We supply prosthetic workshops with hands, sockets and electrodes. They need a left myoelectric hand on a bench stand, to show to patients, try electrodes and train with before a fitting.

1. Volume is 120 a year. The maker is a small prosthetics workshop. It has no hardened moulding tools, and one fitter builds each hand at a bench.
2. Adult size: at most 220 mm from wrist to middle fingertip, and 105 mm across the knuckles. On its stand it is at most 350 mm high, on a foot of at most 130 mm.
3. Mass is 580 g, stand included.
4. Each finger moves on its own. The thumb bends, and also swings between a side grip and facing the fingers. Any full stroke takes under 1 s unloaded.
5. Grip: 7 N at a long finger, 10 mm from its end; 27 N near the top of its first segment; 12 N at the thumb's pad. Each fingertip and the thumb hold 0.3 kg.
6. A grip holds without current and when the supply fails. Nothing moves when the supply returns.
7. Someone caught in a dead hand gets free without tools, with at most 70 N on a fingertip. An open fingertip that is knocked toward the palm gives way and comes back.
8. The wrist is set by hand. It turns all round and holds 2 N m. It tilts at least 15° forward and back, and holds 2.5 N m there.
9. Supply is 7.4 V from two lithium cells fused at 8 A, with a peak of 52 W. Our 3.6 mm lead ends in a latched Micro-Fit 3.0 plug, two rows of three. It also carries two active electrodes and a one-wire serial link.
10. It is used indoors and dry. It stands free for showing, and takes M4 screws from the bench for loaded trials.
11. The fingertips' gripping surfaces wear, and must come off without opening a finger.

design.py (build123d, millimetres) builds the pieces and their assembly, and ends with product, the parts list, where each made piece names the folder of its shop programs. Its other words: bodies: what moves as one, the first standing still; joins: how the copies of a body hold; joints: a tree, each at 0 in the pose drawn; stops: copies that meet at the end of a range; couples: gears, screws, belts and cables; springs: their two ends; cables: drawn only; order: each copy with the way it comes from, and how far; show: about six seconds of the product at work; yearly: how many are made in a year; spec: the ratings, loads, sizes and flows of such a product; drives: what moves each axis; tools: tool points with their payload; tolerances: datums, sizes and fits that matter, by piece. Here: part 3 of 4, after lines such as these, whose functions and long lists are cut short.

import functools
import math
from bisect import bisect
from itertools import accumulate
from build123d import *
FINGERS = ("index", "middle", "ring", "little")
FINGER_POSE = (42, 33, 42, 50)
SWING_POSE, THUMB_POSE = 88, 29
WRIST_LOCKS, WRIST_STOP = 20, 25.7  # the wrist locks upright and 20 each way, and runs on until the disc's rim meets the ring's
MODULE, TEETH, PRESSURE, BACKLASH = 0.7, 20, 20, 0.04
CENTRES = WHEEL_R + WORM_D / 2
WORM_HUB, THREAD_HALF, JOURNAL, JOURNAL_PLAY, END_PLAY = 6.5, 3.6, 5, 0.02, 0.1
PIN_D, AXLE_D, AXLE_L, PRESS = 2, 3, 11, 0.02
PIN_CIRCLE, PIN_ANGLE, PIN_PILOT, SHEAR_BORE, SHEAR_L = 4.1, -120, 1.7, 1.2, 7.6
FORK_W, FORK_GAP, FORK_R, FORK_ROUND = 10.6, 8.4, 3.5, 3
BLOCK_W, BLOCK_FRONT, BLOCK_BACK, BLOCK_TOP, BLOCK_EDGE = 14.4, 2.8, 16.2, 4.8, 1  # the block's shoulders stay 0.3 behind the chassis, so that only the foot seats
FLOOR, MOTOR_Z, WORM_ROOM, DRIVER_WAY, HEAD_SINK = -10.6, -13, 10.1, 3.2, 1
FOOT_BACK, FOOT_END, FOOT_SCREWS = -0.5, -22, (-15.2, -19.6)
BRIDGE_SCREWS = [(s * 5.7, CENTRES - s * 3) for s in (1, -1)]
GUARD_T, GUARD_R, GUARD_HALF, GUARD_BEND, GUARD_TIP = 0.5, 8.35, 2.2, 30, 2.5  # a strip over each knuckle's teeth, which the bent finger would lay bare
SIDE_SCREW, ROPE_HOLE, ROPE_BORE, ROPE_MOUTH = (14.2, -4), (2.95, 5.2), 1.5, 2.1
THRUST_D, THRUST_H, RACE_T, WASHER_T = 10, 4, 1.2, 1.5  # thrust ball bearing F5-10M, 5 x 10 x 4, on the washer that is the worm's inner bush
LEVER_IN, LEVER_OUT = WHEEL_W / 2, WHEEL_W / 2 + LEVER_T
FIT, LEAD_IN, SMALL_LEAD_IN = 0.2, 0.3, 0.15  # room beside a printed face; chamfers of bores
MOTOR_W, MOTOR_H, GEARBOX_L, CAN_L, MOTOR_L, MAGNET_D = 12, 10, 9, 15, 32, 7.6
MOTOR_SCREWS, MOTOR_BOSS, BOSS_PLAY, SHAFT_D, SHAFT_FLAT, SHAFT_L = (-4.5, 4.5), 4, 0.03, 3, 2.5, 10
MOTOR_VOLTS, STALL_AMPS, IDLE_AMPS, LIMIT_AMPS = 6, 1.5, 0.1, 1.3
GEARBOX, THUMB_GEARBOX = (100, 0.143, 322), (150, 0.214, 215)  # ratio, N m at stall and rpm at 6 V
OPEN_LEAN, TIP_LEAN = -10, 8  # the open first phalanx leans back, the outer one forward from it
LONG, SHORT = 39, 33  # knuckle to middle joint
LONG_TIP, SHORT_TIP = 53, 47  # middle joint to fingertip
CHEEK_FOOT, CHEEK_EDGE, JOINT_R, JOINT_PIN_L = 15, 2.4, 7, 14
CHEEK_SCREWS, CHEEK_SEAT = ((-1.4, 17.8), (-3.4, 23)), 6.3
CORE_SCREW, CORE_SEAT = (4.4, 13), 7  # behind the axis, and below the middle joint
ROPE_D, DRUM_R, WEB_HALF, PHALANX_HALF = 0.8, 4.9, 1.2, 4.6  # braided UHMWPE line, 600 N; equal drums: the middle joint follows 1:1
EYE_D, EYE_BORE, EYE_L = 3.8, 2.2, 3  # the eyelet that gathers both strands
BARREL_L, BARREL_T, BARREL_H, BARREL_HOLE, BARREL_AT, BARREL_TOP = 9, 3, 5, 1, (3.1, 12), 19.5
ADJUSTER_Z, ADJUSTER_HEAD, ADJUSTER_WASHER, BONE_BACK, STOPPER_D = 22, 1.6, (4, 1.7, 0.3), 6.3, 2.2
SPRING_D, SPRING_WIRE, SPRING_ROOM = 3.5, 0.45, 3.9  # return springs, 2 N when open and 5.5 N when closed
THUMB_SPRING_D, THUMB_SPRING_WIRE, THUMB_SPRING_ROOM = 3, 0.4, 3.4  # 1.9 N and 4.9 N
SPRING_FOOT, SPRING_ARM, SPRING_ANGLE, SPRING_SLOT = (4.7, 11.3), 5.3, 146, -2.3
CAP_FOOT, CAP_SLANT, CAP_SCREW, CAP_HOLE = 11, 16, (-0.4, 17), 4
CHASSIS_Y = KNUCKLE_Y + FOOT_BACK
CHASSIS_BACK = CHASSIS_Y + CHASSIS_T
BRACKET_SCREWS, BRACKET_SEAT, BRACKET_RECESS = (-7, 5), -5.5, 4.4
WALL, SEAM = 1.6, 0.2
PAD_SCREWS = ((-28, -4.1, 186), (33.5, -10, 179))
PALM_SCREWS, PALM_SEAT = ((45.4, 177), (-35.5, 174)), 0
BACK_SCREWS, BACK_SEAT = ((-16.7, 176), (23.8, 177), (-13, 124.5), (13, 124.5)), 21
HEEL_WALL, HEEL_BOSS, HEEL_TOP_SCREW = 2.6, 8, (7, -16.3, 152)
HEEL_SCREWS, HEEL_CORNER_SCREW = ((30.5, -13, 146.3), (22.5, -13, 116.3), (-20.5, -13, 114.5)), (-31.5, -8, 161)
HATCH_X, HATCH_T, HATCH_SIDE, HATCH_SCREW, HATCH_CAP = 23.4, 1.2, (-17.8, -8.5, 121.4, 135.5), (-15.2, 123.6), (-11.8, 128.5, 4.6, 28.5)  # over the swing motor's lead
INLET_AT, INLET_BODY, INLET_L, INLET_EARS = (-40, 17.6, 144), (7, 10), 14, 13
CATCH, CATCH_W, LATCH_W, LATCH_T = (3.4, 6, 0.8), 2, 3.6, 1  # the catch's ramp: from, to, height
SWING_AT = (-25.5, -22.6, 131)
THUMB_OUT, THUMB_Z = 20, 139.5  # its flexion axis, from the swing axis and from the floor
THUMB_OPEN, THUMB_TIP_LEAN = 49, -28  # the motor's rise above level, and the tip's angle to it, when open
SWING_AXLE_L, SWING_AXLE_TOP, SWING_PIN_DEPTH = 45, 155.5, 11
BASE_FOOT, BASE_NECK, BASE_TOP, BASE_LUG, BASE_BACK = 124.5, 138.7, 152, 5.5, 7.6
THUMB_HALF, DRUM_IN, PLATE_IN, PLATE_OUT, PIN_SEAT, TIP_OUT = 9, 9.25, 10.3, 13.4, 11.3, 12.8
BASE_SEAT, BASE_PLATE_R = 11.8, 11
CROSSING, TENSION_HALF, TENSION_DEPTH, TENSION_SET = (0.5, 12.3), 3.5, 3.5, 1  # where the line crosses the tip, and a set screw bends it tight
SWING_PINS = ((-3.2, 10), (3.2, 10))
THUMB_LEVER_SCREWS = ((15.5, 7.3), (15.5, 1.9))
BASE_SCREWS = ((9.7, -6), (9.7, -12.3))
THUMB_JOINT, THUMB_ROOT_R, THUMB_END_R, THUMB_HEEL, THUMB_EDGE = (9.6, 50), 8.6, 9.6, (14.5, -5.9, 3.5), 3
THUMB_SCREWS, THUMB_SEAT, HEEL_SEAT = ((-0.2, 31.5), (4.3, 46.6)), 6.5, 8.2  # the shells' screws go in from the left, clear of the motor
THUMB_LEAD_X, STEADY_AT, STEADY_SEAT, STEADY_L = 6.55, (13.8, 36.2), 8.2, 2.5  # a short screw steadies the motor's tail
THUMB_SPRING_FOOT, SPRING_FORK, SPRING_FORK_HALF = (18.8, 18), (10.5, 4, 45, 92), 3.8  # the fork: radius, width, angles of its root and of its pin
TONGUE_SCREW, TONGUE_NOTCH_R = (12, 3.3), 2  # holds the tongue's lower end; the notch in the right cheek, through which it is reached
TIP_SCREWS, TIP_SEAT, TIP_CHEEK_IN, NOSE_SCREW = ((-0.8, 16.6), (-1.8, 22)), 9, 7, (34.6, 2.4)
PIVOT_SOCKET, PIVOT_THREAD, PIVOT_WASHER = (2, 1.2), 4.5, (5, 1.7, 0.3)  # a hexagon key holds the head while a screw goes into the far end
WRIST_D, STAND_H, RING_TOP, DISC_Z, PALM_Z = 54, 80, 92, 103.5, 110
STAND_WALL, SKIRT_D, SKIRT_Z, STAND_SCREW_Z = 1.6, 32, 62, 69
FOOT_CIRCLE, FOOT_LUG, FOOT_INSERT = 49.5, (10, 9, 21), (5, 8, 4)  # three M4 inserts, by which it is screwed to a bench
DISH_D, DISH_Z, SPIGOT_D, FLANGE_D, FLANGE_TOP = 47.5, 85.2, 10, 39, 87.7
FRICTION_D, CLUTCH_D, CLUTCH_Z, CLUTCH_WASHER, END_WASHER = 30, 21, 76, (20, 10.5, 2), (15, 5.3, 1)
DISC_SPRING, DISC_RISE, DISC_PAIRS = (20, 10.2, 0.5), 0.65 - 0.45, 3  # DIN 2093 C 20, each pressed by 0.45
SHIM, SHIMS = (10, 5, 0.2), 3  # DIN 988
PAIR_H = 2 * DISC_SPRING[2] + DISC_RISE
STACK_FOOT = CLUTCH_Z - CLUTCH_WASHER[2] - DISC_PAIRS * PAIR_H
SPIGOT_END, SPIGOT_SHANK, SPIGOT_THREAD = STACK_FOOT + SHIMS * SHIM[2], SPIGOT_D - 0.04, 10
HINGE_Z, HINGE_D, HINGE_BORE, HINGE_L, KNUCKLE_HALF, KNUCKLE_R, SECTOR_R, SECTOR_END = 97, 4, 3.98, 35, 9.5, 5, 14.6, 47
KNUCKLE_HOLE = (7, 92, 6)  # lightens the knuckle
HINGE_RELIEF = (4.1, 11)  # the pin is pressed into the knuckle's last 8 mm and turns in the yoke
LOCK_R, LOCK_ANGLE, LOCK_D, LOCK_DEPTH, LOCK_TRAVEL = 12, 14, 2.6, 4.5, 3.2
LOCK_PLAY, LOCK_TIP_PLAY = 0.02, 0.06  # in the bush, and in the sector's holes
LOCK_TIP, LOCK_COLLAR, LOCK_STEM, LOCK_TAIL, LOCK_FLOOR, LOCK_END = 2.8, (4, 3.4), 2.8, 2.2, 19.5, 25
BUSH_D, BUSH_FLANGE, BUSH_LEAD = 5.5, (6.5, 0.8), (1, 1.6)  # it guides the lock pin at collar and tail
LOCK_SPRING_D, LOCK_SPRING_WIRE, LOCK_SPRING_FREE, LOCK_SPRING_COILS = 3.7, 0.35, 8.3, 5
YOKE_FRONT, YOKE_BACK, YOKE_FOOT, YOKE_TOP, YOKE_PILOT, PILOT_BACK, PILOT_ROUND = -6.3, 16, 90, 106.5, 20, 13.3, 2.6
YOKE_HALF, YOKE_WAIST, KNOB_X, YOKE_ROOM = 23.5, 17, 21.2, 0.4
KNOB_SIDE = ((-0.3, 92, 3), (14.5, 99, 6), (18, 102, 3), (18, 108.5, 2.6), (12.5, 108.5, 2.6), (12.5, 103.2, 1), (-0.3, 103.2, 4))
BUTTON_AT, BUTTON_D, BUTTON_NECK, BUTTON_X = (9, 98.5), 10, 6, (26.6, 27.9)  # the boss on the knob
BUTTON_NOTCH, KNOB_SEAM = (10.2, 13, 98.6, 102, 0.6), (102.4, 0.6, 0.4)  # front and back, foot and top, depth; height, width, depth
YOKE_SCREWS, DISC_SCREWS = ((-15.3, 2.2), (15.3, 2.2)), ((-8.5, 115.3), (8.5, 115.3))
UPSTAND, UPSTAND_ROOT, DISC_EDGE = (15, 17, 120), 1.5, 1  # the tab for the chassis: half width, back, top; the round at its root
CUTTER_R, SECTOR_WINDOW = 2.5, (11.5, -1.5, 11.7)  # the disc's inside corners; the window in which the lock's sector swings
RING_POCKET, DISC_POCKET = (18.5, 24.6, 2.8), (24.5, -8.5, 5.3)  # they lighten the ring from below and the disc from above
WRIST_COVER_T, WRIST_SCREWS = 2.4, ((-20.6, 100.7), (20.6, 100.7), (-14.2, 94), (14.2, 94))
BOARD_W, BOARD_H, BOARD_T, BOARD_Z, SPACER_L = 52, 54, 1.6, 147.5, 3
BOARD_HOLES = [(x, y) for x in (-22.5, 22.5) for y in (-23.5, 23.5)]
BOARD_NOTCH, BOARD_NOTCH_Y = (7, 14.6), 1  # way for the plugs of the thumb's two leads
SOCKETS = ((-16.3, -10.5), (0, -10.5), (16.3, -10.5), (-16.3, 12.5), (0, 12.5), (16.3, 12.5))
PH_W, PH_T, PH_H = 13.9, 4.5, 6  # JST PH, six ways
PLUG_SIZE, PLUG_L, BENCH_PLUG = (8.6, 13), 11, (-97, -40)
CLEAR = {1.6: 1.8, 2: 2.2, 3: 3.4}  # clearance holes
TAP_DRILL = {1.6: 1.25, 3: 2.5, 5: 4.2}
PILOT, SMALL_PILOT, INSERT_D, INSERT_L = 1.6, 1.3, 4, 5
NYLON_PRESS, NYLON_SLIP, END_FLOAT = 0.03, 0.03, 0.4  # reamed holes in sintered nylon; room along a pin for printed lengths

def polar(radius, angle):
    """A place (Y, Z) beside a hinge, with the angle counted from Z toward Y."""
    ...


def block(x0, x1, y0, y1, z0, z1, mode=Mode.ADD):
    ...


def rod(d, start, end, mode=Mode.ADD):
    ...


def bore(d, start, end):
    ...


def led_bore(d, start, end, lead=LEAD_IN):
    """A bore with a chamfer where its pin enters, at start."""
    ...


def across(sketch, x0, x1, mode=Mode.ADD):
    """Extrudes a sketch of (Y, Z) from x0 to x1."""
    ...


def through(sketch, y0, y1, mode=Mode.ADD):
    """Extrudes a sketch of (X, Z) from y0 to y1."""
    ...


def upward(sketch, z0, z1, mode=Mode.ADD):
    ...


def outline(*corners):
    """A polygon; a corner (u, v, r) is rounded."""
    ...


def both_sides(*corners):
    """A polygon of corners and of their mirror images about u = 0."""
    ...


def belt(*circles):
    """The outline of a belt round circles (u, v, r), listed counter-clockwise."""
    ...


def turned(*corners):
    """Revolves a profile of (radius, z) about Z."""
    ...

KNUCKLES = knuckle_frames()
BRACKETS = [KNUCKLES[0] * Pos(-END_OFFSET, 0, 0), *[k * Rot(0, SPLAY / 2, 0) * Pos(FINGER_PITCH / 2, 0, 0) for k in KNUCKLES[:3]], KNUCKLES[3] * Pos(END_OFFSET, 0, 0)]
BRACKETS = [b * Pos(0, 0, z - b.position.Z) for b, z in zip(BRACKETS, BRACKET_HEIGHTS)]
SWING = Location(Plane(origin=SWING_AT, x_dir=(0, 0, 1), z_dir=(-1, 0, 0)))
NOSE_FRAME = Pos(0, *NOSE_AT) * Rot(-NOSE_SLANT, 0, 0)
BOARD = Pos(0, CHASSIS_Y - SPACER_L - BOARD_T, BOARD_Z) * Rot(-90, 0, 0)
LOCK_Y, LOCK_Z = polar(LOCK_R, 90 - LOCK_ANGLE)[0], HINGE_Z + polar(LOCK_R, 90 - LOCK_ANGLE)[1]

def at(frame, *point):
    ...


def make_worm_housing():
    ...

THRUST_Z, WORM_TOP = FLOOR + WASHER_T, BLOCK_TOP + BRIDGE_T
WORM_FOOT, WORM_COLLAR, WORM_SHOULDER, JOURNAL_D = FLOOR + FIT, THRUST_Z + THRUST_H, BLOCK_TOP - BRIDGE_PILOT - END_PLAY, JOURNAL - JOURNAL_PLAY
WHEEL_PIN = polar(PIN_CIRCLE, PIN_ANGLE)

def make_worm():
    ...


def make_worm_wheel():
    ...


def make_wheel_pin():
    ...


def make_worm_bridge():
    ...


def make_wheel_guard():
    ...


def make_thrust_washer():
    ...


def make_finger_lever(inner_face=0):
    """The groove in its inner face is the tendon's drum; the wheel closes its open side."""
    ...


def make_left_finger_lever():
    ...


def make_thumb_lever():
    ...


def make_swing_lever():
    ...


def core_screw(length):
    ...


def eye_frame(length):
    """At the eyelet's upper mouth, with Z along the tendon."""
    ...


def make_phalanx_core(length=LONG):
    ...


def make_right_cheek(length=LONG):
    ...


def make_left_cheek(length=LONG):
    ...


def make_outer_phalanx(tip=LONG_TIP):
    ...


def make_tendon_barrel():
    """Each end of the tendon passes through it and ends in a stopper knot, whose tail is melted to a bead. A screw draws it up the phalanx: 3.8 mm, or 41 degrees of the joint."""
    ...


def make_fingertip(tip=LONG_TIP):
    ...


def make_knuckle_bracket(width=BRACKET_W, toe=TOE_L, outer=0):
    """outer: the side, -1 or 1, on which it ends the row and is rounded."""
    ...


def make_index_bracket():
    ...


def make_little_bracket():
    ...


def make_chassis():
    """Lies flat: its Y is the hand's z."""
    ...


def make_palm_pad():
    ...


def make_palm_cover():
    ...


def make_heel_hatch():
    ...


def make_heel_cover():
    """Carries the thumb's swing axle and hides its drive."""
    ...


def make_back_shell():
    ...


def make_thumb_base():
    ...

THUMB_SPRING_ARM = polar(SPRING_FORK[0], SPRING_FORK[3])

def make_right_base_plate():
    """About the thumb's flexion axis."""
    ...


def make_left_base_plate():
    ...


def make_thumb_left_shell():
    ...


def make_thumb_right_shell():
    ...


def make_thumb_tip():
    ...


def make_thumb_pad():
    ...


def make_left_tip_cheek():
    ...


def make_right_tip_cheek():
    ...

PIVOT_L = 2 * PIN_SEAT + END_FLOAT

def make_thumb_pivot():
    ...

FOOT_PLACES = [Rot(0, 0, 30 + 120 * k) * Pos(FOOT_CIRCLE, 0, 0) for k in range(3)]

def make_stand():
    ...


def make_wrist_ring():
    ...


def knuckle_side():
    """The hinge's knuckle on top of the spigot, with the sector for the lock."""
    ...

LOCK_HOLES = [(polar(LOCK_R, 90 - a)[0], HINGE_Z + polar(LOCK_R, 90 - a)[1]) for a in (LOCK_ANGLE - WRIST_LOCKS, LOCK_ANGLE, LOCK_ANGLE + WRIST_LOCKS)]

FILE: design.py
def make_wrist_spigot():
    r = SPIGOT_SHANK / 2
    with BuildPart() as part:
        turned((0, SPIGOT_END), (r - LEAD_IN, SPIGOT_END), (r, SPIGOT_END + LEAD_IN), (r, DISH_Z), (FLANGE_D / 2, DISH_Z), (FLANGE_D / 2, FLANGE_TOP), (0, FLANGE_TOP))
        bore(5, (0, 0, SPIGOT_END), (0, 0, SPIGOT_END + SPIGOT_THREAD))  # M5
        bore(TAP_DRILL[5], (0, 0, SPIGOT_END), (0, 0, SPIGOT_END + SPIGOT_THREAD + 2.5))
        across(knuckle_side(), -KNUCKLE_HALF, KNUCKLE_HALF)
        bore(HINGE_BORE, (-KNUCKLE_HALF, 0, HINGE_Z), (KNUCKLE_HALF, 0, HINGE_Z))
        led_bore(HINGE_RELIEF[0], (-KNUCKLE_HALF, 0, HINGE_Z), (HINGE_RELIEF[1] - KNUCKLE_HALF, 0, HINGE_Z))
        y, z, d = KNUCKLE_HOLE
        bore(d, (-KNUCKLE_HALF, y, z), (KNUCKLE_HALF, y, z))
        for y, z in LOCK_HOLES:
            led_bore(LOCK_D, (KNUCKLE_HALF, y, z), (KNUCKLE_HALF - LOCK_DEPTH, y, z), SMALL_LEAD_IN)
    return part.part


def pilot_plan(room):
    x, front, back, r = YOKE_PILOT + room, YOKE_FRONT - room, PILOT_BACK + room, PILOT_ROUND + room
    return both_sides((x, front, r), (x, back, r))


def make_wrist_yoke():
    gap = KNUCKLE_HALF + FIT
    with BuildPart() as below:  # flange and rim, with room to spare
        turned((0, STAND_H), (WRIST_D, STAND_H), (WRIST_D, RING_TOP + YOKE_ROOM), (DISH_D / 2 - YOKE_ROOM, RING_TOP + YOKE_ROOM), (DISH_D / 2 - 2, FLANGE_TOP + YOKE_ROOM), (0, FLANGE_TOP + YOKE_ROOM))
    with BuildPart() as part:
        through(both_sides((YOKE_WAIST, YOKE_FOOT), (YOKE_WAIST + 1, HINGE_Z - 3), (YOKE_HALF, HINGE_Z + 2), (YOKE_HALF, DISC_Z)), YOKE_FRONT, YOKE_BACK)
        upward(pilot_plan(0), DISC_Z, YOKE_TOP)
        chamfer(part.faces().sort_by(Axis.Z)[-1].edges(), 0.5)
        rod(WRIST_D - 0.4, (0, 0, YOKE_FOOT), (0, 0, YOKE_TOP), Mode.INTERSECT)
        add(below.part.rotate(Axis((0, 0, HINGE_Z), (1, 0, 0)), WRIST_STOP), mode=Mode.SUBTRACT)  # its back dips so far
        block(-gap, gap, YOKE_FRONT, YOKE_BACK, YOKE_FOOT, DISC_Z, Mode.SUBTRACT)
        block(-gap, gap, -2.4, YOKE_BACK, DISC_Z, YOKE_TOP, Mode.SUBTRACT)
        block(KNOB_X, YOKE_HALF, -1, YOKE_BACK, YOKE_FOOT, DISC_Z, Mode.SUBTRACT)
        bore(HINGE_D + NYLON_SLIP, (-YOKE_HALF, 0, HINGE_Z), (YOKE_HALF, 0, HINGE_Z))
        bore(HINGE_D + 4 * FIT, (-YOKE_HALF, 0, HINGE_Z), (-HINGE_L / 2, 0, HINGE_Z))  # the pin goes in here
        bore(BUSH_D - NYLON_PRESS, (gap, LOCK_Y, LOCK_Z), (YOKE_HALF, LOCK_Y, LOCK_Z))
        bore(BUSH_FLANGE[0] + FIT, (gap, LOCK_Y, LOCK_Z), (gap + BUSH_FLANGE[1], LOCK_Y, LOCK_Z))
        for x, y in YOKE_SCREWS:
            bore(INSERT_D, (x, y, YOKE_TOP - INSERT_L - 0.5), (x, y, YOKE_TOP))
        for x, z in WRIST_SCREWS:
            bore(PILOT, (x, YOKE_FRONT, z), (x, YOKE_FRONT + 4.8, z))
    return part.part


def make_wrist_cover():
    (x0, z0), (x1, z1), front, top = WRIST_SCREWS[1], WRIST_SCREWS[3], YOKE_FRONT - WRIST_COVER_T, DISC_Z - SEAM
    with BuildPart() as part:
        through(belt((-x1, z1, 2.4), (x1, z1, 2.4), (x0, z0, top - z0), (-x0, z0, top - z0)), front, YOKE_FRONT)
        through(outline((-11.4, YOKE_FOOT), (11.4, YOKE_FOOT), (10.4, HINGE_Z - 1.3, 1), (-10.4, HINGE_Z - 1.3, 1)), front, YOKE_FRONT, Mode.SUBTRACT)
        bore(9, (-x0 + 2.6, front - 3.5, z0 - 0.4), (x0 - 2.6, front - 3.5, z0 - 0.4))  # the hollow along its face
        for x, z in WRIST_SCREWS:
            bore(CLEAR[2], (x, front, z), (x, YOKE_FRONT, z))
            bore(3.8, (x, front, z), (x, front + 0.6, z))
    return part.part


def upstand_plan():
    half, back, _ = UPSTAND
    return both_sides((half, CHASSIS_BACK, 0.5), (half, back, 0.5))


def sector_window():
    half, front, back = SECTOR_WINDOW
    return both_sides((half, front, CUTTER_R + FIT), (half, back, CUTTER_R + FIT))


def disc_pocket():
    radius, edge, _ = DISC_POCKET
    with BuildSketch() as sketch:
        Circle(radius)
        add(both_sides((radius, edge), (radius, radius)), mode=Mode.SUBTRACT)
        fillet(sketch.vertices().group_by(Axis.Y)[-1], CUTTER_R + FIT)
    return sketch.sketch


def make_wrist_disc():
    _, back, top = UPSTAND
    with BuildPart() as part:
        turned((0, DISC_Z), (WRIST_D / 2, DISC_Z, DISC_EDGE), (WRIST_D / 2, PALM_Z, DISC_EDGE), (0, PALM_Z))
        upward(upstand_plan(), PALM_Z, top)
        fillet(part.faces().filter_by(Plane.XY).sort_by(Axis.Z)[1].inner_wires()[0].edges(), UPSTAND_ROOT)
        upward(pilot_plan(FIT), DISC_Z, YOKE_TOP, Mode.SUBTRACT)
        upward(sector_window(), DISC_Z, top, Mode.SUBTRACT)
        upward(disc_pocket(), PALM_Z - DISC_POCKET[2], PALM_Z, Mode.SUBTRACT)
        for x, y in YOKE_SCREWS:
            bore(CLEAR[3], (x, y, YOKE_TOP), (x, y, PALM_Z))
        for x, z in DISC_SCREWS:
            bore(3, (x, CHASSIS_BACK, z), (x, back, z))  # M3
    return part.part


LOCK_STOP, LOCK_L = LOCK_FLOOR - LOCK_TRAVEL - KNUCKLE_HALF, LOCK_END - KNUCKLE_HALF


def make_lock_pin():
    """Along Z, with the face of its collar at 0."""
    tip, collar, tail = (LOCK_D - LOCK_TIP_PLAY) / 2, (LOCK_COLLAR[0] - LOCK_PLAY) / 2, (LOCK_TAIL - LOCK_PLAY) / 2
    high, stem = LOCK_COLLAR[1], LOCK_STEM / 2
    with BuildPart() as part:
        turned((0, -LOCK_TIP), (tip - LEAD_IN, -LOCK_TIP), (tip, LEAD_IN - LOCK_TIP), (tip, 0), (collar, 0), (collar, high), (stem, high), (stem, LOCK_STOP), (tail, LOCK_STOP),
               (tail, LOCK_L - LEAD_IN), (tail - LEAD_IN, LOCK_L), (0, LOCK_L))
    return part.part


BUSH_X = KNUCKLE_HALF + FIT
BUSH_L, BUSH_DEPTH = KNOB_X - BUSH_X, LOCK_FLOOR - BUSH_X


def make_lock_bush():
    r, (flange, high) = BUSH_D / 2, BUSH_FLANGE
    with BuildPart() as part:
        turned((0, 0), (flange / 2, 0), (flange / 2, high), (r, high), (r, BUSH_L - BUSH_LEAD[1]), (r - BUSH_LEAD[0], BUSH_L), (0, BUSH_L))
        bore(LOCK_COLLAR[0], (0, 0, 0), (0, 0, BUSH_DEPTH))
        Hole(LOCK_TAIL / 2)
    return part.part


def make_lock_knob():
    with BuildPart() as part:
        across(outline(*KNOB_SIDE), KNOB_X + 0.3, LOCK_END + 0.3)
        fillet(part.faces().sort_by(Axis.X)[-1].edges(), 1.2)
        bore(WRIST_D + 0.6, (0, 0, DISC_Z - 0.2), (0, 0, PALM_Z))
        neck, head = BUTTON_X
        revolve(Pos(0, *BUTTON_AT) * outline((LOCK_END - 1, 0), (head, 0), (head, BUTTON_D / 2, 0.9), (neck, BUTTON_D / 2), (neck, BUTTON_NECK / 2), (LOCK_END - 1, BUTTON_NECK / 2)), Axis((0, *BUTTON_AT), (1, 0, 0)))
        bore(LOCK_TAIL + 0.1, (KNOB_X, LOCK_Y, LOCK_Z), (LOCK_END + 0.1, LOCK_Y, LOCK_Z))
        y0, y1, z0, z1, deep = BUTTON_NOTCH
        across(outline((y0, z0, 0.6), (y1, z0, 0.6), (y1, z1, 0.6), (y0, z1, 0.6)), head - deep, head, Mode.SUBTRACT)
        z, wide, deep = KNOB_SEAM
        block(LOCK_END + 0.3 - deep, LOCK_END + 0.3, y1, 2 * YOKE_BACK, z - wide / 2, z + wide / 2, Mode.SUBTRACT)
    return part.part


# ================================================================ board, springs
def make_board():
    with BuildPart() as part:
        with BuildSketch():
            RectangleRounded(BOARD_W, BOARD_H, 2)
            with Locations((BOARD_W / 2, BOARD_NOTCH_Y)):
                RectangleRounded(2 * BOARD_NOTCH[0], BOARD_NOTCH[1], 2, mode=Mode.SUBTRACT)
        extrude(amount=BOARD_T)
        with Locations(*BOARD_HOLES):
            Hole(CLEAR[2] / 2)
    return part.part


def make_sleeve(d, hole, length):
    with BuildPart() as part:
        Cylinder(d / 2, length, align=(Align.CENTER, Align.CENTER, Align.MIN))
        Hole(hole / 2)
    return part.part


def make_spring(length, d=SPRING_D, wire=SPRING_WIRE):
    # The room that its coils and hooks take
    return make_sleeve(d, d - 2 * wire, length)


# ================================================================ bought parts
def make_screw(d, length, head, high, drive):
    with BuildPart() as part:
        edge = 0.1 * high if drive == "hex" else 0.5 * high
        turned((0, -length), (0.38 * d, -length), (d / 2, 0.12 * d - length), (d / 2, 0), (head / 2, 0), (head / 2, high, edge), (0, high))
        with BuildSketch(Plane.XY.offset(high)):
            if drive == "hex":
                RegularPolygon(0.375 * d, 6, major_radius=False)
            else:
                for angle in (0, 90) if drive == "cross" else (0,):
                    Rectangle(0.55 * head if drive == "cross" else head, 0.25 * d, rotation=angle)
        extrude(amount=-0.55 * high, mode=Mode.SUBTRACT)
    return part.part


def make_dowel(d, length):
    with BuildPart() as part:
        Cylinder(d / 2, length, align=(Align.CENTER, Align.CENTER, Align.MIN))
        chamfer(part.edges().filter_by(GeomType.CIRCLE), 0.1 * d)
    return part.part


def make_grooved_pin(d, length):
    with BuildPart() as part:
        add(make_dowel(d, length))
        with PolarLocations(d / 2, 3):
            Box(0.15 * d, 0.1 * d, 2 * length, mode=Mode.SUBTRACT)
    return part.part


def make_eyelet():
    with BuildPart() as part:
        turned((EYE_BORE / 2, -EYE_L, 0.6), (EYE_D / 2, -EYE_L), (EYE_D / 2, 0), (EYE_BORE / 2, 0, 0.6))
    return part.part


def make_set_screw(d, length):
    """Its nylon tip lies at z = 0."""
    with BuildPart() as part:
        turned((0, 0), (d / 3, 0), (d / 3, 0.6), (d / 2, 1), (d / 2, length), (0, length))
        with BuildSketch(Plane.XY.offset(length)):
            RegularPolygon(d / 4, 6, major_radius=False)
        extrude(amount=-0.6 * d, mode=Mode.SUBTRACT)
    return part.part

def make_insert(d=INSERT_D, length=INSERT_L, thread=3):
    with BuildPart() as part:
        Cylinder(d / 2, length, align=(Align.CENTER, Align.CENTER, Align.MAX))
        Hole(thread / 2)
    return part.part


def make_thrust_bearing():
    """The housing's race, with the cage of balls as a ring."""
    with BuildPart() as part:
        add(make_sleeve(THRUST_D, JOURNAL + 0.2, RACE_T))
        add(make_sleeve(THRUST_D - 1, JOURNAL + 1, THRUST_H - RACE_T))
    return part.part


def make_disc_spring():
    """As it is pressed, on its outer edge."""
    outer, inner, thick = DISC_SPRING
    face = [(outer / 2, 0), (outer / 2 - 0.4, 0), (inner / 2 + 0.4, DISC_RISE), (inner / 2, DISC_RISE)]
    with BuildPart() as part:
        turned(*face, *[(r, z + thick) for r, z in face[::-1]])
    return part.part


def make_gearmotor():
    end = -GEARBOX_L - CAN_L
    with BuildPart() as part:
        block(-MOTOR_W / 2, MOTOR_W / 2, -MOTOR_H / 2, MOTOR_H / 2, -1.5, 0)
        block(-MOTOR_W / 2, MOTOR_W / 2, -MOTOR_H / 2, MOTOR_H / 2, -GEARBOX_L, 1 - GEARBOX_L)
        for side in (-1, 1):
            rod(2, (side * 4.9, -side * 3.9, -GEARBOX_L), (side * 4.9, -side * 3.9, -1))  # posts between the plates
        rod(5.8, (-1.8, -1.8, 0.8 - GEARBOX_L), (-1.8, -1.8, 4 - GEARBOX_L))  # a middle gear
        rod(MOTOR_BOSS, (0, 0, 0), (0, 0, 0.8))
        bore(SHAFT_D + 0.06, (0, 0, -2), (0, 0, 2))
        for x in MOTOR_SCREWS:
            bore(1.6, (x, 0, -2), (x, 0, 0))
        with BuildSketch(Plane.XY.offset(-GEARBOX_L)):
            Circle(MOTOR_W / 2)
            Rectangle(MOTOR_W + 1, MOTOR_H, mode=Mode.INTERSECT)
        extrude(amount=-CAN_L)
        rod(5, (0, 0, end), (0, 0, end - 1))
        for x in (-4, 4):
            block(x - 0.2, x + 0.2, -0.9, 0.9, end - 3, end)  # terminals
        block(-MOTOR_W / 2, MOTOR_W / 2, -MOTOR_H / 2, MOTOR_H / 2, end - 3, end - 2)  # encoder board
        rod(1, (0, 0, end - 2), (0, 0, end - 6))
        rod(MAGNET_D, (0, 0, -MOTOR_L), (0, 0, 3 - MOTOR_L))  # its magnet
    return part.part


def make_gearmotor_shaft():
    with BuildPart() as part:
        rod(SHAFT_D, (0, 0, -4.5), (0, 0, SHAFT_L))
        block(-SHAFT_D, SHAFT_D, SHAFT_FLAT - SHAFT_D / 2, SHAFT_D, 1, SHAFT_L, Mode.SUBTRACT)
        rod(7, (0, 0, -4.5), (0, 0, -1.7))  # the last gear
    return part.part


def make_motor_socket():
    with BuildPart() as part:
        block(-PH_W / 2, PH_W / 2, -PH_T / 2, PH_T / 2, 0, PH_H)
        block(0.5 - PH_W / 2, PH_W / 2 - 0.5, 0.5 - PH_T / 2, PH_T / 2 - 0.5, 1.5, PH_H, Mode.SUBTRACT)
        block(-4.5, 4.5, -PH_T / 2, 0, 2.5, PH_H, Mode.SUBTRACT)  # keyway
    return part.part


def make_motor_plug():
    with BuildPart() as part:
        block(0.5 - PRESS - PH_W / 2, PH_W / 2 - 0.5 + PRESS, 0.5 - PH_T / 2, PH_T / 2 - 0.5, 1.5, PH_H)
        block(-PH_W / 2, PH_W / 2, -PH_T / 2, PH_T / 2, PH_H, PH_H + 2)
        block(-4.4, 4.4, -PH_T / 2, 0, 2.6, PH_H)  # key
    return part.part


def make_inlet():
    """Its mouth at x = 0, facing -X."""
    deep, high = (size / 2 for size in INLET_BODY)
    start, end, rise = CATCH
    with BuildPart() as part:
        block(0, INLET_L, -deep, deep, -high, high)
        block(2, 3.2, CHASSIS_BACK - INLET_AT[1], deep, -INLET_EARS / 2, INLET_EARS / 2)
        upward(outline((start, deep), (end, deep), (end, deep + rise)), -CATCH_W / 2, CATCH_W / 2)
        across(plug_nose(0), 0, 7, Mode.SUBTRACT)
    return part.part


def plug_nose(tight):
    deep, high = (size / 2 - 0.7 + tight for size in INLET_BODY)
    return outline((-deep, -high), (deep, -high), (deep, high - 1.2), (deep - 1.2, high), (-deep, high))  # keyed by one corner


def make_lead_plug():
    (deep, high), face, (_, end, rise) = PLUG_SIZE, INLET_BODY[0] / 2, CATCH
    arm = face + rise + 0.4
    with BuildPart() as part:
        for x, size, round_ in ((0, (deep, high), 2), (3 - PLUG_L, (deep - 0.4, high - 0.4), 2.5), (-PLUG_L, (5, 5), 2.4)):
            with BuildSketch(Plane.YZ.offset(x)):
                RectangleRounded(*size, round_)
        loft(ruled=True)
        across(plug_nose(PRESS), 0, 6.8)
        upward(outline((-7, arm + 1), (-3, arm), (-3, face), (-1.5, face), (-1.5, arm), (end + 0.1, arm), (end + 0.1, face + 0.1), (end + 0.8, face + 0.1), (end + 1.8, arm + LATCH_T), (-3, arm + LATCH_T), (-7, arm + 1 + LATCH_T)),
               -LATCH_W / 2, LATCH_W / 2)  # the thumb latch
    return part.part


# ================================================================ assembly
LENGTHS, TIPS = (LONG, LONG, LONG, SHORT), (LONG_TIP, LONG_TIP, LONG_TIP, SHORT_TIP)
FIRST = [k * Rot(OPEN_LEAN + a, 0, 0) for k, a in zip(KNUCKLES, FINGER_POSE)]
OUTER = [f * Pos(0, 0, l) * Rot(TIP_LEAN + a, 0, 0) for f, l, a in zip(FIRST, LENGTHS, FINGER_POSE)]
BASE = Pos(*SWING_AT[:2], 0) * Rot(0, 0, SWING_POSE - 90)
BASE_PIVOT = BASE * Pos(0, -THUMB_OUT, THUMB_Z)
THUMB = BASE_PIVOT * Rot(0, 0, 180) * Rot(THUMB_OPEN + THUMB_POSE - 90, 0, 0)
THUMB_TIP = THUMB * Pos(0, *THUMB_JOINT) * Rot(THUMB_TIP_LEAN + THUMB_POSE, 0, 0)
DRIVES = [*KNUCKLES, SWING, THUMB * Rot(0, 180, 0)]
WHEEL_ANGLES = [OPEN_LEAN + a for a in (*FINGER_POSE, SWING_POSE, THUMB_POSE)]
WHEELS = [d * Rot(a, 0, 0) for d, a in zip(DRIVES, WHEEL_ANGLES)]
WORMS = [d * Pos(0, CENTRES, 0) * Rot(0, 0, -TEETH * a) for d, a in zip(DRIVES, WHEEL_ANGLES)]
MOTORS = [d * Pos(0, CENTRES, MOTOR_Z) for d in DRIVES]
BENCH_END = Pos(*BENCH_PLUG, PLUG_SIZE[1] / 2) * Rot(0, 0, -90)
SWING_LINK = SWING * Rot(SWING_POSE, 0, 0)
SIDEWAYS = Location(Plane.YZ)
SIDES = (1, -1)


def facing(point, direction):
    return Location(Plane(origin=point, z_dir=direction))


def sideways(x, y=0, z=0, side=1):
    """A place on a link, with Z pointing along X, out of the given side."""
    return facing((side * x, y, z), (side, 0, 0))


def from_front(x, y, z):
    return facing((x, y, z), (0, -1, 0))


SPRING_ENDS = [*[(at(f, 0, *SPRING_FOOT), at(o, 0, *polar(SPRING_ARM, SPRING_ANGLE))) for f, o in zip(FIRST, OUTER)], (at(THUMB, 0, *THUMB_SPRING_FOOT), at(THUMB_TIP, 0, *THUMB_SPRING_ARM))]
SPRING_NAMES = ("Index spring", "Middle spring", "Ring spring", "Little spring", "Thumb spring")
SPRING_LENGTHS = [math.dist(*ends) + PIN_D for ends in SPRING_ENDS]  # inside the hooks, which go round the far sides of the pins
SPRING_PLACES = [facing(a, Vector(b) - Vector(a)) * Pos(0, 0, -PIN_D / 2) for a, b in SPRING_ENDS]
LOCK_SPRING_L = LOCK_FLOOR - KNUCKLE_HALF - LOCK_COLLAR[1]
DISC_PLACES = [Pos(0, 0, STACK_FOOT + (k + 0.5) * PAIR_H) * Rot(180 * (k + 1), 0, 0) * Pos(0, 0, n * DISC_SPRING[2] - PAIR_H / 2) for k in range(DISC_PAIRS) for n in ((0, 1) if k % 2 else (1, 0))]

if __name__ == "__main__":
    housing, worm, wheel, bridge, washer = make_worm_housing(), make_worm(), make_worm_wheel(), make_worm_bridge(), make_thrust_washer()
    motor, shaft, thrust_bearing, thrust_race = make_gearmotor(), make_gearmotor_shaft(), make_thrust_bearing(), make_sleeve(THRUST_D - 0.2, JOURNAL, RACE_T)
    finger_lever, left_finger_lever, swing_lever, thumb_lever = make_finger_lever(), make_left_finger_lever(), make_swing_lever(), make_thumb_lever()
    core, right_cheek, left_cheek, phalanx, fingertip = make_phalanx_core(), make_right_cheek(), make_left_cheek(), make_outer_phalanx(), make_fingertip()
    bracket, pivot, insert, foot_insert, disc_spring = make_knuckle_bracket(), make_thumb_pivot(), make_insert(), make_insert(*FOOT_INSERT), make_disc_spring()
    socket, plug, spacer, pivot_washer = make_motor_socket(), make_motor_plug(), make_sleeve(4, CLEAR[2], SPACER_L), make_sleeve(*PIVOT_WASHER)
    pin_8, pin_10, axle, joint_pin = make_dowel(PIN_D, 8), make_dowel(PIN_D, 10), make_dowel(AXLE_D, AXLE_L), make_dowel(AXLE_D, JOINT_PIN_L)
    spring_pin, barrel, eyelet, shim = make_grooved_pin(PIN_D, 6), make_tendon_barrel(), make_eyelet(), make_sleeve(*SHIM)
    shear_pin, guard, adjuster, adjuster_washer = make_wheel_pin(), make_wheel_guard(), make_screw(1.6, 12, 3, ADJUSTER_HEAD, "hex"), make_sleeve(*ADJUSTER_WASHER)
    motor_screw, bridge_screw, guard_screw = make_screw(1.6, 3, 2.5, 0.9, "slot"), make_screw(1.6, 4, 3.2, 1.3, "cross"), make_screw(1.6, 5, 3.2, 1.3, "cross")
    cheek_screw, lever_screw, bracket_screw = make_screw(1.6, 4, 3, 1.6, "hex"), make_screw(1.6, 10, 3, 1.6, "hex"), make_screw(2, 8, 3.8, 2, "hex")
    foot_screw, cover_screw = (make_screw(2, length, 4, 1.6, "cross") for length in (6, 12))
    tip_screw, short_screw, long_screw = (make_screw(2, length, 3.5, 1.4, "cross") for length in (4, 6, 12))
    small_screw, heel_screw, wrist_screw = make_screw(1.6, 5, 2.8, 1.1, "cross"), make_screw(2.5, 25, 5, 2.1, "cross"), make_screw(3, 8, 5.6, 2.4, "cross")
    lever_places = [SIDEWAYS * Pos(0, 0, z) for z in (LEVER_IN, -LEVER_OUT)]
    thumb_pivots = [BASE_PIVOT * sideways(PIN_SEAT), THUMB_TIP * sideways(PIN_SEAT, side=-1)]

    assembly = Compound(children=[
        Location() * make_stand(),  # Stand-1
        Location() * make_wrist_ring(),  # Wrist ring-1
        Location() * make_wrist_spigot(),  # Wrist spigot-1
        Pos(0, 0, CLUTCH_Z - CLUTCH_WASHER[2]) * make_sleeve(*CLUTCH_WASHER),  # Clutch washer-1
        *[p * disc_spring for p in DISC_PLACES],  # Disc spring
        *[Pos(0, 0, STACK_FOOT + k * SHIM[2]) * shim for k in range(SHIMS)],  # Clutch shim
        Pos(0, 0, STACK_FOOT - END_WASHER[2]) * make_sleeve(*END_WASHER),  # End washer-1
        facing((0, 0, STACK_FOOT - END_WASHER[2]), (0, 0, -1)) * make_screw(5, 10, 8.5, 5, "hex"),  # Clutch screw-1
        *[p * Rot(180, 0, 0) * foot_insert for p in FOOT_PLACES],  # Foot insert
        Location() * make_wrist_yoke(),  # Wrist yoke-1
        Location() * make_wrist_cover(),  # Wrist cover-1
        Location() * make_wrist_disc(),  # Wrist disc-1
        sideways(-HINGE_L / 2, 0, HINGE_Z) * make_dowel(HINGE_D, HINGE_L),  # Wrist pin-1
        sideways(KNUCKLE_HALF, LOCK_Y, LOCK_Z) * make_lock_pin(),  # Lock pin-1
        sideways(BUSH_X, LOCK_Y, LOCK_Z) * make_lock_bush(),  # Lock bush-1
        sideways(LOCK_FLOOR - LOCK_SPRING_L, LOCK_Y, LOCK_Z) * make_spring(LOCK_SPRING_L, LOCK_SPRING_D, LOCK_SPRING_WIRE),  # Lock spring-1
        Location() * make_lock_knob(),  # Lock knob-1
        sideways(SKIRT_D / 2 - 0.2, 0, STAND_SCREW_Z, -1) * insert,  # Insert-1
        *[Pos(x, y, YOKE_TOP) * insert for x, y in YOKE_SCREWS],  # Insert
        sideways(SKIRT_D / 2 + FIT + 2.8, 0, STAND_SCREW_Z, -1) * wrist_screw,  # Wrist screw-1
        *[Pos(x, y, PALM_Z) * wrist_screw for x, y in YOKE_SCREWS],  # Wrist screw
        *[from_front(x, CHASSIS_Y, z) * wrist_screw for x, z in DISC_SCREWS],  # Wrist screw
        Pos(0, CHASSIS_BACK, 0) * Rot(90, 0, 0) * make_chassis(),  # Chassis-1
        BRACKETS[0] * make_index_bracket(),  # Index bracket-1
        *[b * bracket for b in BRACKETS[1:4]],  # Knuckle bracket
        BRACKETS[4] * make_little_bracket(),  # Little bracket-1
        *[b * from_front(0, BRACKET_SEAT, z) * bracket_screw for b in BRACKETS for z in BRACKET_SCREWS],  # Bracket screw
        Location() * make_palm_cover(),  # Palm cover-1
        Location() * make_palm_pad(),  # Palm pad-1
        Location() * make_heel_cover(),  # Heel cover-1
        Location() * make_heel_hatch(),  # Heel hatch-1
        Location() * make_back_shell(),  # Back shell-1
        *[from_front(x, PALM_SEAT, z) * cover_screw for x, z in PALM_SCREWS],  # Cover screw
        *[facing((x, BACK_SEAT, z), (0, 1, 0)) * cover_screw for x, z in BACK_SCREWS],  # Cover screw
        from_front(*HEEL_SCREWS[0]) * heel_screw,  # Heel side screw-1
        *[from_front(*p) * heel_screw for p in HEEL_SCREWS[1:]],  # Heel screw
        from_front(*HEEL_CORNER_SCREW) * make_screw(2.5, 20, 5, 2.1, "cross"),  # Heel corner screw-1
        from_front(*HEEL_TOP_SCREW) * make_screw(2.9, 16, 5.5, 2.4, "cross"),  # Heel top screw-1
        *[from_front(*p) * short_screw for p in PAD_SCREWS],  # Pad screw
        *[from_front(x, YOKE_FRONT - WRIST_COVER_T + 0.6, z) * short_screw for x, z in WRIST_SCREWS],  # Pad screw
        BOARD * make_board(),  # Controller board-1
        *[BOARD * Pos(x, y, BOARD_T) * spacer for x, y in BOARD_HOLES],  # Board spacer
        *[BOARD * facing((x, y, 0), (0, 0, -1)) * bracket_screw for x, y in BOARD_HOLES],  # Bracket screw
        *[BOARD * Pos(x, y, BOARD_T) * socket for x, y in SOCKETS],  # Motor socket
        *[BOARD * Pos(x, y, BOARD_T) * plug for x, y in SOCKETS],  # Motor plug
        Pos(INLET_AT) * make_inlet(),  # Inlet-1
        Pos(INLET_AT) * make_lead_plug(),  # Lead plug-1
        BENCH_END * make_lead_plug(),  # Lead plug-2
        *[d * housing for d in DRIVES],  # Worm housing
        *[m * motor for m in MOTORS[:5]],  # Gearmotor
        *[w * Pos(0, 0, MOTOR_Z) * shaft for w in WORMS[:5]],  # Gearmotor shaft
        MOTORS[5] * motor,  # Thumb gearmotor-1
        WORMS[5] * Pos(0, 0, MOTOR_Z) * shaft,  # Thumb gearmotor shaft-1
        *[d * Pos(x, CENTRES, FLOOR - HEAD_SINK) * motor_screw for d in DRIVES for x in MOTOR_SCREWS],  # Motor screw
        *[d * Pos(0, CENTRES, FLOOR) * washer for d in DRIVES],  # Thrust washer
        *[d * Pos(0, CENTRES, THRUST_Z) * thrust_bearing for d in DRIVES],  # Thrust bearing
        *[w * Pos(0, 0, WORM_COLLAR - RACE_T) * thrust_race for w in WORMS],  # Thrust race
        *[w * worm for w in WORMS],  # Worm
        *[d * Pos(0, 0, BLOCK_TOP) * bridge for d in DRIVES],  # Worm bridge
        *[k * guard for k in KNUCKLES],  # Wheel guard
        *[k * Pos(x, y, WORM_TOP + GUARD_T) * guard_screw for k in KNUCKLES for x, y in BRIDGE_SCREWS],  # Guard screw
        *[d * Pos(x, y, WORM_TOP) * bridge_screw for d in DRIVES[4:] for x, y in BRIDGE_SCREWS],  # Bridge screw
        *[THUMB * sideways(HEEL_SEAT, SIDE_SCREW[0], -SIDE_SCREW[1], s) * bridge_screw for s in SIDES],  # Bridge screw
        *[w * SIDEWAYS * wheel for w in WHEELS],  # Worm wheel
        *[w * sideways(-SHEAR_L / 2, *WHEEL_PIN, side=-1) * shear_pin for w in WHEELS],  # Wheel pin
        *[k * sideways(-AXLE_L / 2) * axle for k in KNUCKLES],  # Knuckle axle
        *[k * from_front(0, -FORK_R, z) * foot_screw for k in KNUCKLES for z in FOOT_SCREWS],  # Foot screw
        *[f * lever_places[0] * finger_lever for f in FIRST],  # Finger lever
        *[f * lever_places[1] * left_finger_lever for f in FIRST],  # Left finger lever
        *[f * core for f in FIRST[:3]],  # Phalanx core
        *[f * right_cheek for f in FIRST[:3]],  # Right cheek
        *[f * left_cheek for f in FIRST[:3]],  # Left cheek
        *[o * phalanx for o in OUTER[:3]],  # Outer phalanx
        *[o * fingertip for o in OUTER[:3]],  # Fingertip
        FIRST[3] * make_phalanx_core(SHORT),  # Little core-1
        FIRST[3] * make_right_cheek(SHORT),  # Little right cheek-1
        FIRST[3] * make_left_cheek(SHORT),  # Little left cheek-1
        OUTER[3] * make_outer_phalanx(SHORT_TIP),  # Little outer phalanx-1
        OUTER[3] * make_fingertip(SHORT_TIP),  # Little fingertip-1
        *[f * sideways(CHEEK_SEAT, y, z, s) * cheek_screw for f in FIRST for s in SIDES for y, z in CHEEK_SCREWS],  # Cheek screw
        *[f * sideways(CORE_SEAT, *core_screw(length), s) * small_screw for f, length in zip(FIRST, LENGTHS) for s in SIDES],  # Small screw
        sideways(HATCH_X + HATCH_T, *HATCH_SCREW) * small_screw,  # Small screw-9
        *[o * sideways(PHALANX_HALF, *CAP_SCREW, s) * tip_screw for o in OUTER for s in SIDES],  # Tip screw
        *[f * eye_frame(length) * eyelet for f, length in zip(FIRST, LENGTHS)],  # Eyelet
        *[o * Pos(0, *BARREL_AT) * barrel for o in OUTER],  # Tendon barrel
        *[o * Pos(0, BARREL_AT[0], ADJUSTER_Z) * adjuster_washer for o in OUTER],  # Adjuster washer
        *[o * Pos(0, BARREL_AT[0], ADJUSTER_Z + ADJUSTER_WASHER[2]) * adjuster for o in OUTER],  # Adjuster screw
        *[o * sideways(-JOINT_PIN_L / 2) * joint_pin for o in OUTER],  # Joint pin
        *[f * sideways(-3, *SPRING_FOOT) * spring_pin for f in FIRST],  # Spring pin
        THUMB * sideways(-3, *THUMB_SPRING_FOOT) * spring_pin,  # Spring pin-5
        THUMB_TIP * sideways(-3, *THUMB_SPRING_ARM) * spring_pin,  # Spring pin-6
        *[o * sideways(-4, *polar(SPRING_ARM, SPRING_ANGLE)) * pin_8 for o in OUTER],  # Hook pin
        SPRING_PLACES[0] * make_spring(SPRING_LENGTHS[0]),  # Index spring-1
        SPRING_PLACES[1] * make_spring(SPRING_LENGTHS[1]),  # Middle spring-1
        SPRING_PLACES[2] * make_spring(SPRING_LENGTHS[2]),  # Ring spring-1
        SPRING_PLACES[3] * make_spring(SPRING_LENGTHS[3]),  # Little spring-1
        SPRING_PLACES[4] * make_spring(SPRING_LENGTHS[4], THUMB_SPRING_D, THUMB_SPRING_WIRE),  # Thumb spring-1
        Pos(*SWING_AT[:2], SWING_AXLE_TOP - SWING_AXLE_L) * make_dowel(AXLE_D, SWING_AXLE_L),  # Swing axle-1
        *[SWING_LINK * p * swing_lever for p in lever_places],  # Swing lever
        *[BASE * Pos(x, -y, BASE_FOOT + SWING_PIN_DEPTH - 10) * pin_10 for x, y in SWING_PINS],  # Swing pin
        BASE * make_thumb_base(),  # Thumb base-1
        *[BASE_PIVOT * p * thumb_lever for p in lever_places],  # Thumb lever
        BASE_PIVOT * make_right_base_plate(),  # Right base plate-1
        BASE_PIVOT * make_left_base_plate(),  # Left base plate-1
        *[BASE_PIVOT * sideways(BASE_SEAT, y, z, s) * lever_screw for s in SIDES for y, z in THUMB_LEVER_SCREWS],  # Lever screw
        *[BASE_PIVOT * sideways(BASE_SEAT, y, z, s) * short_screw for s in SIDES for y, z in BASE_SCREWS],  # Thumb screw
        THUMB * make_thumb_right_shell(),  # Thumb right shell-1
        THUMB * make_thumb_left_shell(),  # Thumb left shell-1
        *[THUMB * sideways(THUMB_SEAT, y, z) * long_screw for y, z in THUMB_SCREWS],  # Long thumb screw
        THUMB * sideways(STEADY_SEAT, *STEADY_AT, -1) * make_screw(1.6, STEADY_L, 2.8, 1.1, "cross"),  # Steady screw-1
        THUMB_TIP * make_thumb_tip(),  # Thumb tip-1
        THUMB_TIP * NOSE_FRAME * make_thumb_pad(),  # Thumb pad-1
        THUMB_TIP * NOSE_FRAME * sideways(THUMB_SEAT, *NOSE_SCREW[::-1], -1) * long_screw,  # Long thumb screw-3
        THUMB_TIP * make_right_tip_cheek(),  # Right tip cheek-1
        THUMB_TIP * make_left_tip_cheek(),  # Left tip cheek-1
        *[THUMB_TIP * sideways(TIP_SEAT, y, z, s) * short_screw for s in SIDES for y, z in TIP_SCREWS],  # Thumb screw
        THUMB_TIP * NOSE_FRAME * sideways(TIP_CHEEK_IN, *TONGUE_SCREW[::-1], -1) * long_screw,  # Long thumb screw-4
        THUMB_TIP * facing((0, CROSSING[0] - TENSION_SET + ROPE_D / 2, CROSSING[1]), (0, 1, 0)) * make_set_screw(3, 6),  # Tension screw-1
        *[p * pivot for p in thumb_pivots],  # Thumb pivot
        *[p * Pos(0, 0, -PIVOT_L - PIVOT_WASHER[2]) * pivot_washer for p in thumb_pivots],  # Pivot washer
        *[p * Pos(0, 0, -PIVOT_L - PIVOT_WASHER[2]) * Rot(180, 0, 0) * bridge_screw for p in thumb_pivots],  # Pivot screw
    ])


# ================================================================ product
def copies(name, *numbers):
    return [f"{name}-{n}" for n in numbers]


def share(name, k, count):
    """The copies that fall to drive or finger k, where each takes count of them."""
    return copies(name, *range(k * count + 1, (k + 1) * count + 1))


def finger_piece(name, k):
    little = {"Phalanx core": "Little core"}.get(name, f"Little {name.lower()}")
    return f"{name}-{k + 1}" if LENGTHS[k] == LONG else f"{little}-1"


def motor_of(k):
    return [f"Gearmotor-{k + 1}", f"Gearmotor shaft-{k + 1}"] if k < 5 else ["Thumb gearmotor-1", "Thumb gearmotor shaft-1"]


def bridge_screws(k):
    return share("Guard screw", k, 2) if k < 4 else share("Bridge screw", k - 4, 2)


def fixed_in_drive(k):
    return [f"Worm housing-{k + 1}", motor_of(k)[0], f"Thrust washer-{k + 1}", f"Thrust bearing-{k + 1}", f"Worm bridge-{k + 1}", *share("Motor screw", k, 2), *bridge_screws(k)]


def wheel_of(k):
    return [f"Worm wheel-{k + 1}", f"Wheel pin-{k + 1}"]


def made(name, material, finish):
    return {name: {"folder": name.lower().replace(" ", "_"), "material": material, "finish": finish}}


def forming_screw(length, d=2, head=3.5):
    return {"bought": f"thread-forming screw for plastics {d} x {length}, pan head {head}", "material": "steel", "finish": "blackened steel", "grams": round((0.02 + 0.0043 * length) * d * d, 2),
            "threads": [{"male": True, "d": d, "pitch": round(-0.45 * d, 2), "from": [0, 0, 0], "to": [0, 0, -length]}]}


def gearmotor(name, ratio, stall, rpm):
    unit = {"bought": f"micro metal gear motor N20 high power, {MOTOR_VOLTS} V (3 to 9 V), {ratio}:1, {rpm} rpm, {stall} N m and {STALL_AMPS} A at stall, with magnetic encoder", "material": "steel"}
    holes = [{"male": False, "d": 1.6, "pitch": 0.35, "from": [x, 0, 0], "to": [x, 0, -1.5]} for x in MOTOR_SCREWS]
    return {name: {**unit, "finish": "nickel", "grams": 10.5, "threads": holes}, f"{name} shaft": {**unit, "finish": "steel", "grams": 1.5}}


AXES = (*FINGERS, "thumb swing", "thumb")
LEVERS = [*[[f"Finger lever-{n}", f"Left finger lever-{n}"] for n in range(1, 5)], copies("Swing lever", 1, 2), copies("Thumb lever", 1, 2)]
BLACK_PRINTS = ("Palm cover", "Heel cover", "Heel hatch", "Back shell", "Phalanx core", "Right cheek", "Left cheek", "Outer phalanx", "Little core", "Little right cheek", "Little left cheek", "Little outer phalanx",
                "Thumb base", "Right base plate", "Left base plate", "Thumb right shell", "Thumb left shell", "Thumb tip", "Right tip cheek", "Left tip cheek")
MADE = [(BLACK_PRINTS, "PA12", "black plastic"), (("Stand",), "PETG", "black plastic"), (("Wrist ring",), "PA12", "white plastic"), (("Wrist cover",), "PA12", "#8c8f93 plastic"),
        (("Wrist yoke", "Lock knob"), "PA12", "#ddd0b4 plastic"), (("Fingertip", "Little fingertip", "Palm pad", "Thumb pad"), "silicone", "#b9bcc0 rubber"),
        (("Chassis", "Index bracket", "Knuckle bracket", "Little bracket"), "aluminium 6061-T6", "aluminium"), (("Worm housing", "Wrist spigot", "Wrist disc"), "aluminium 6061-T6", "#26282c anodised aluminium"),
        (("Worm", "Lock pin"), "stainless steel 420", "stainless steel"), (("Thumb pivot",), "stainless steel 303", "blackened steel"),
        (("Finger lever", "Left finger lever", "Swing lever", "Thumb lever", "Wheel guard"), "stainless steel 304", "blackened steel"), (("Tendon barrel",), "stainless steel 303", "stainless steel"), (("Wheel pin",), "brass C360", "brass"),
        (("Worm wheel", "Worm bridge", "Thrust washer", "Lock bush"), "phosphor bronze", "bronze"), (SPRING_NAMES, "stainless steel 304", "stainless steel"), (("Lock spring",), "spring steel", "steel"),
        (("Controller board",), "FR4", "green plastic")]
STANDARD = {"Insert": f"INSERT M3x{INSERT_L}", "Foot insert": "INSERT M4x8", "Wrist screw": "ISO7045 M3x8", "Clutch screw": "ISO4762 M5x10", "Clutch washer": "ISO7089 M10",
            "Heel screw": "ISO7045 M2.5x25", "Heel top screw": "TAPPING 2.9x16", "Bridge screw": "ISO7045 M1.6x4", "Foot screw": "ISO7045 M2x6", "Adjuster screw": "ISO4762 M1.6x12",
            "Wrist pin": f"ISO2338 {HINGE_D}x{HINGE_L}", "Guard screw": "ISO7045 M1.6x5", "Hook pin": "ISO2338 2x8", "Swing pin": "ISO2338 2x10",
            "Knuckle axle": f"ISO2338 {AXLE_D}x{AXLE_L}", "Joint pin": f"ISO2338 {AXLE_D}x{JOINT_PIN_L}", "Swing axle": f"ISO2338 {AXLE_D}x{SWING_AXLE_L}"}
THRUST_UNIT = {"bought": "miniature thrust ball bearing F5-10M, 5 x 10 x 4, 800 N static", "material": "bearing steel", "finish": "steel"}
PIECES = {
    **{key: entry for names, material, finish in MADE for name in names for key, entry in made(name, material, finish).items()},
    **{name: {"bought": size} for name, size in STANDARD.items()},
    "Bracket screw": {"bought": "ISO4762 M2x8", "finish": "stainless steel"},
    "Cover screw": {"bought": "ISO7045 M2x12", "finish": "blackened steel"},
    "Heel side screw": {"bought": "ISO7045 M2.5x25", "finish": "blackened steel"},
    "Heel corner screw": {"bought": "ISO7045 M2.5x20", "finish": "blackened steel"},
    "Cheek screw": {"bought": "ISO4762 M1.6x4", "finish": "blackened steel"},
    "Lever screw": {"bought": "ISO4762 M1.6x10", "finish": "blackened steel"},
    "Pivot screw": {"bought": "ISO7045 M1.6x4", "finish": "blackened steel"},
    "Adjuster washer": {"bought": "washer ISO 7089 M1.6, 1.7 x 4 x 0.3", "material": "stainless steel", "finish": "stainless steel", "grams": 0.02},
    "Pivot washer": {"bought": "large washer for M1.6, 1.7 x 5 x 0.3", "material": "steel", "finish": "blackened steel", "grams": 0.04},
    "Small screw": forming_screw(5, 1.6, 2.8), "Steady screw": forming_screw(STEADY_L, 1.6, 2.8),
    "Tip screw": forming_screw(4), "Thumb screw": forming_screw(6), "Long thumb screw": forming_screw(12), "Pad screw": {**forming_screw(6), "finish": "zinc steel"},
    "Motor screw": {"bought": "spectacle screw M1.6 x 3, head 2.5, slotted, stainless", "material": "stainless steel", "finish": "stainless steel", "grams": 0.07,
                    "threads": [{"male": True, "d": 1.6, "pitch": 0.35, "from": [0, 0, 0], "to": [0, 0, -3]}]},
    "Spring pin": {"bought": "grooved pin ISO 8740 2 x 6, stainless", "material": "stainless steel", "finish": "stainless steel", "grams": 0.14},
    "Thrust bearing": {**THRUST_UNIT, "grams": 0.8}, "Thrust race": {**THRUST_UNIT, "grams": 0.45},
    "Eyelet": {"bought": "thread-guide eyelet, polished alumina, 2.2 x 3.8 x 3", "material": "ceramic", "finish": "white plastic", "grams": 0.08},
    "Tension screw": {"bought": "set screw M3 x 6 with nylon tip, hexagon socket 1.5", "material": "steel", "finish": "blackened steel", "grams": 0.24,
                      "threads": [{"male": True, "d": 3, "pitch": -0.5, "from": [0, 0, 1], "to": [0, 0, 6]}]},
    "Disc spring": {"bought": "disc spring DIN 2093 C 20, 20 x 10.2 x 0.5, drawn as pressed to 0.7", "material": "spring steel 51CrV4", "finish": "blackened steel", "grams": 0.91},
    "Clutch shim": {"bought": "shim ring DIN 988, 5 x 10 x 0.2", "material": "steel", "finish": "steel", "grams": 0.09},
    "End washer": {"bought": "large washer ISO 7093 M5, 5.3 x 15 x 1", "material": "steel", "finish": "zinc steel", "grams": 1.2},
    "Board spacer": {"bought": "round spacer M2 x 3, bore 2.2, outside 4, nylon", "material": "nylon", "finish": "white plastic", "grams": 0.03},
    "Motor socket": {"bought": "JST PH header B6B-PH-K, 6 ways, 2 A", "material": "nylon", "finish": "white plastic", "grams": 0.35},
    "Motor plug": {"bought": "JST PH housing PHR-6 with crimp contacts, 2 A", "material": "nylon", "finish": "white plastic", "grams": 0.3},
    "Inlet": {"bought": "Micro-Fit 3.0 panel socket 2 x 3, 8.5 A", "material": "nylon", "finish": "black plastic", "grams": 1.4},
    "Lead plug": {"bought": "Micro-Fit 3.0 overmoulded cable plug 2 x 3 with latch, 8.5 A", "material": "PVC", "finish": "black plastic", "grams": 2},
    **gearmotor("Gearmotor", *GEARBOX), **gearmotor("Thumb gearmotor", *THUMB_GEARBOX),
}

BODIES = {
    "stand": ["Stand-1", "Wrist ring-1", "Insert-1", "Wrist screw-1", *share("Foot insert", 0, 3), "Lead plug-2"],
    "spigot": ["Wrist spigot-1", "Clutch washer-1", *share("Disc spring", 0, 2 * DISC_PAIRS), *share("Clutch shim", 0, SHIMS), "End washer-1", "Clutch screw-1", "Wrist pin-1"],
    "palm": [*[f"{name}-1" for name in ("Wrist yoke", "Wrist cover", "Wrist disc", "Lock bush", "Lock spring", "Chassis", "Index bracket", "Little bracket", "Palm cover", "Palm pad", "Heel cover", "Heel hatch", "Back shell",
                                        "Heel side screw", "Heel corner screw", "Heel top screw", "Controller board", "Inlet", "Lead plug", "Swing axle")],
             *copies("Insert", 2, 3), *copies("Wrist screw", 2, 3, 4, 5), "Small screw-9", *[c for k in range(5) for c in fixed_in_drive(k)],
             *[c for name, count in (("Knuckle bracket", 3), ("Bracket screw", 14), ("Cover screw", 6), ("Heel screw", 2), ("Pad screw", 6), ("Board spacer", 4), ("Motor socket", 6), ("Motor plug", 6),
                                     ("Knuckle axle", 4), ("Foot screw", 8), ("Wheel guard", 4)) for c in share(name, 0, count)]],
    "lock": ["Lock pin-1", "Lock knob-1"],
    **{f"{f} first phalanx": [*wheel_of(k), *LEVERS[k], *[finger_piece(name, k) for name in ("Phalanx core", "Right cheek", "Left cheek")], *share("Cheek screw", k, 4), *share("Small screw", k, 2), f"Joint pin-{k + 1}", f"Spring pin-{k + 1}", f"Eyelet-{k + 1}",
                              f"{SPRING_NAMES[k]}-1"]
       for k, f in enumerate(FINGERS)},
    **{f"{f} outer phalanx": [finger_piece("Outer phalanx", k), finger_piece("Fingertip", k), *share("Tip screw", k, 2), f"Tendon barrel-{k + 1}", f"Adjuster screw-{k + 1}", f"Adjuster washer-{k + 1}", f"Hook pin-{k + 1}"] for k, f in enumerate(FINGERS)},
    "thumb base": [*wheel_of(4), *wheel_of(5), *LEVERS[4], *LEVERS[5], *copies("Swing pin", 1, 2), "Thumb base-1", "Right base plate-1", "Left base plate-1", *share("Lever screw", 0, 4), *share("Thumb screw", 0, 4),
                   "Thumb pivot-1", "Pivot washer-1", "Pivot screw-1"],
    "thumb phalanx": [*fixed_in_drive(5), *share("Bridge screw", 2, 2), "Thumb right shell-1", "Thumb left shell-1", *copies("Long thumb screw", 1, 2), "Steady screw-1", "Spring pin-5", "Thumb spring-1"],
    "thumb tip": ["Thumb tip-1", "Thumb pad-1", "Long thumb screw-3", "Right tip cheek-1", "Left tip cheek-1", *share("Thumb screw", 1, 4), "Long thumb screw-4", "Tension screw-1", "Spring pin-6", "Thumb pivot-2", "Pivot washer-2", "Pivot screw-2"],
    **{f"{axis} worm": [f"Worm-{k + 1}", f"Thrust race-{k + 1}", motor_of(k)[1]] for k, axis in enumerate(AXES)},
}
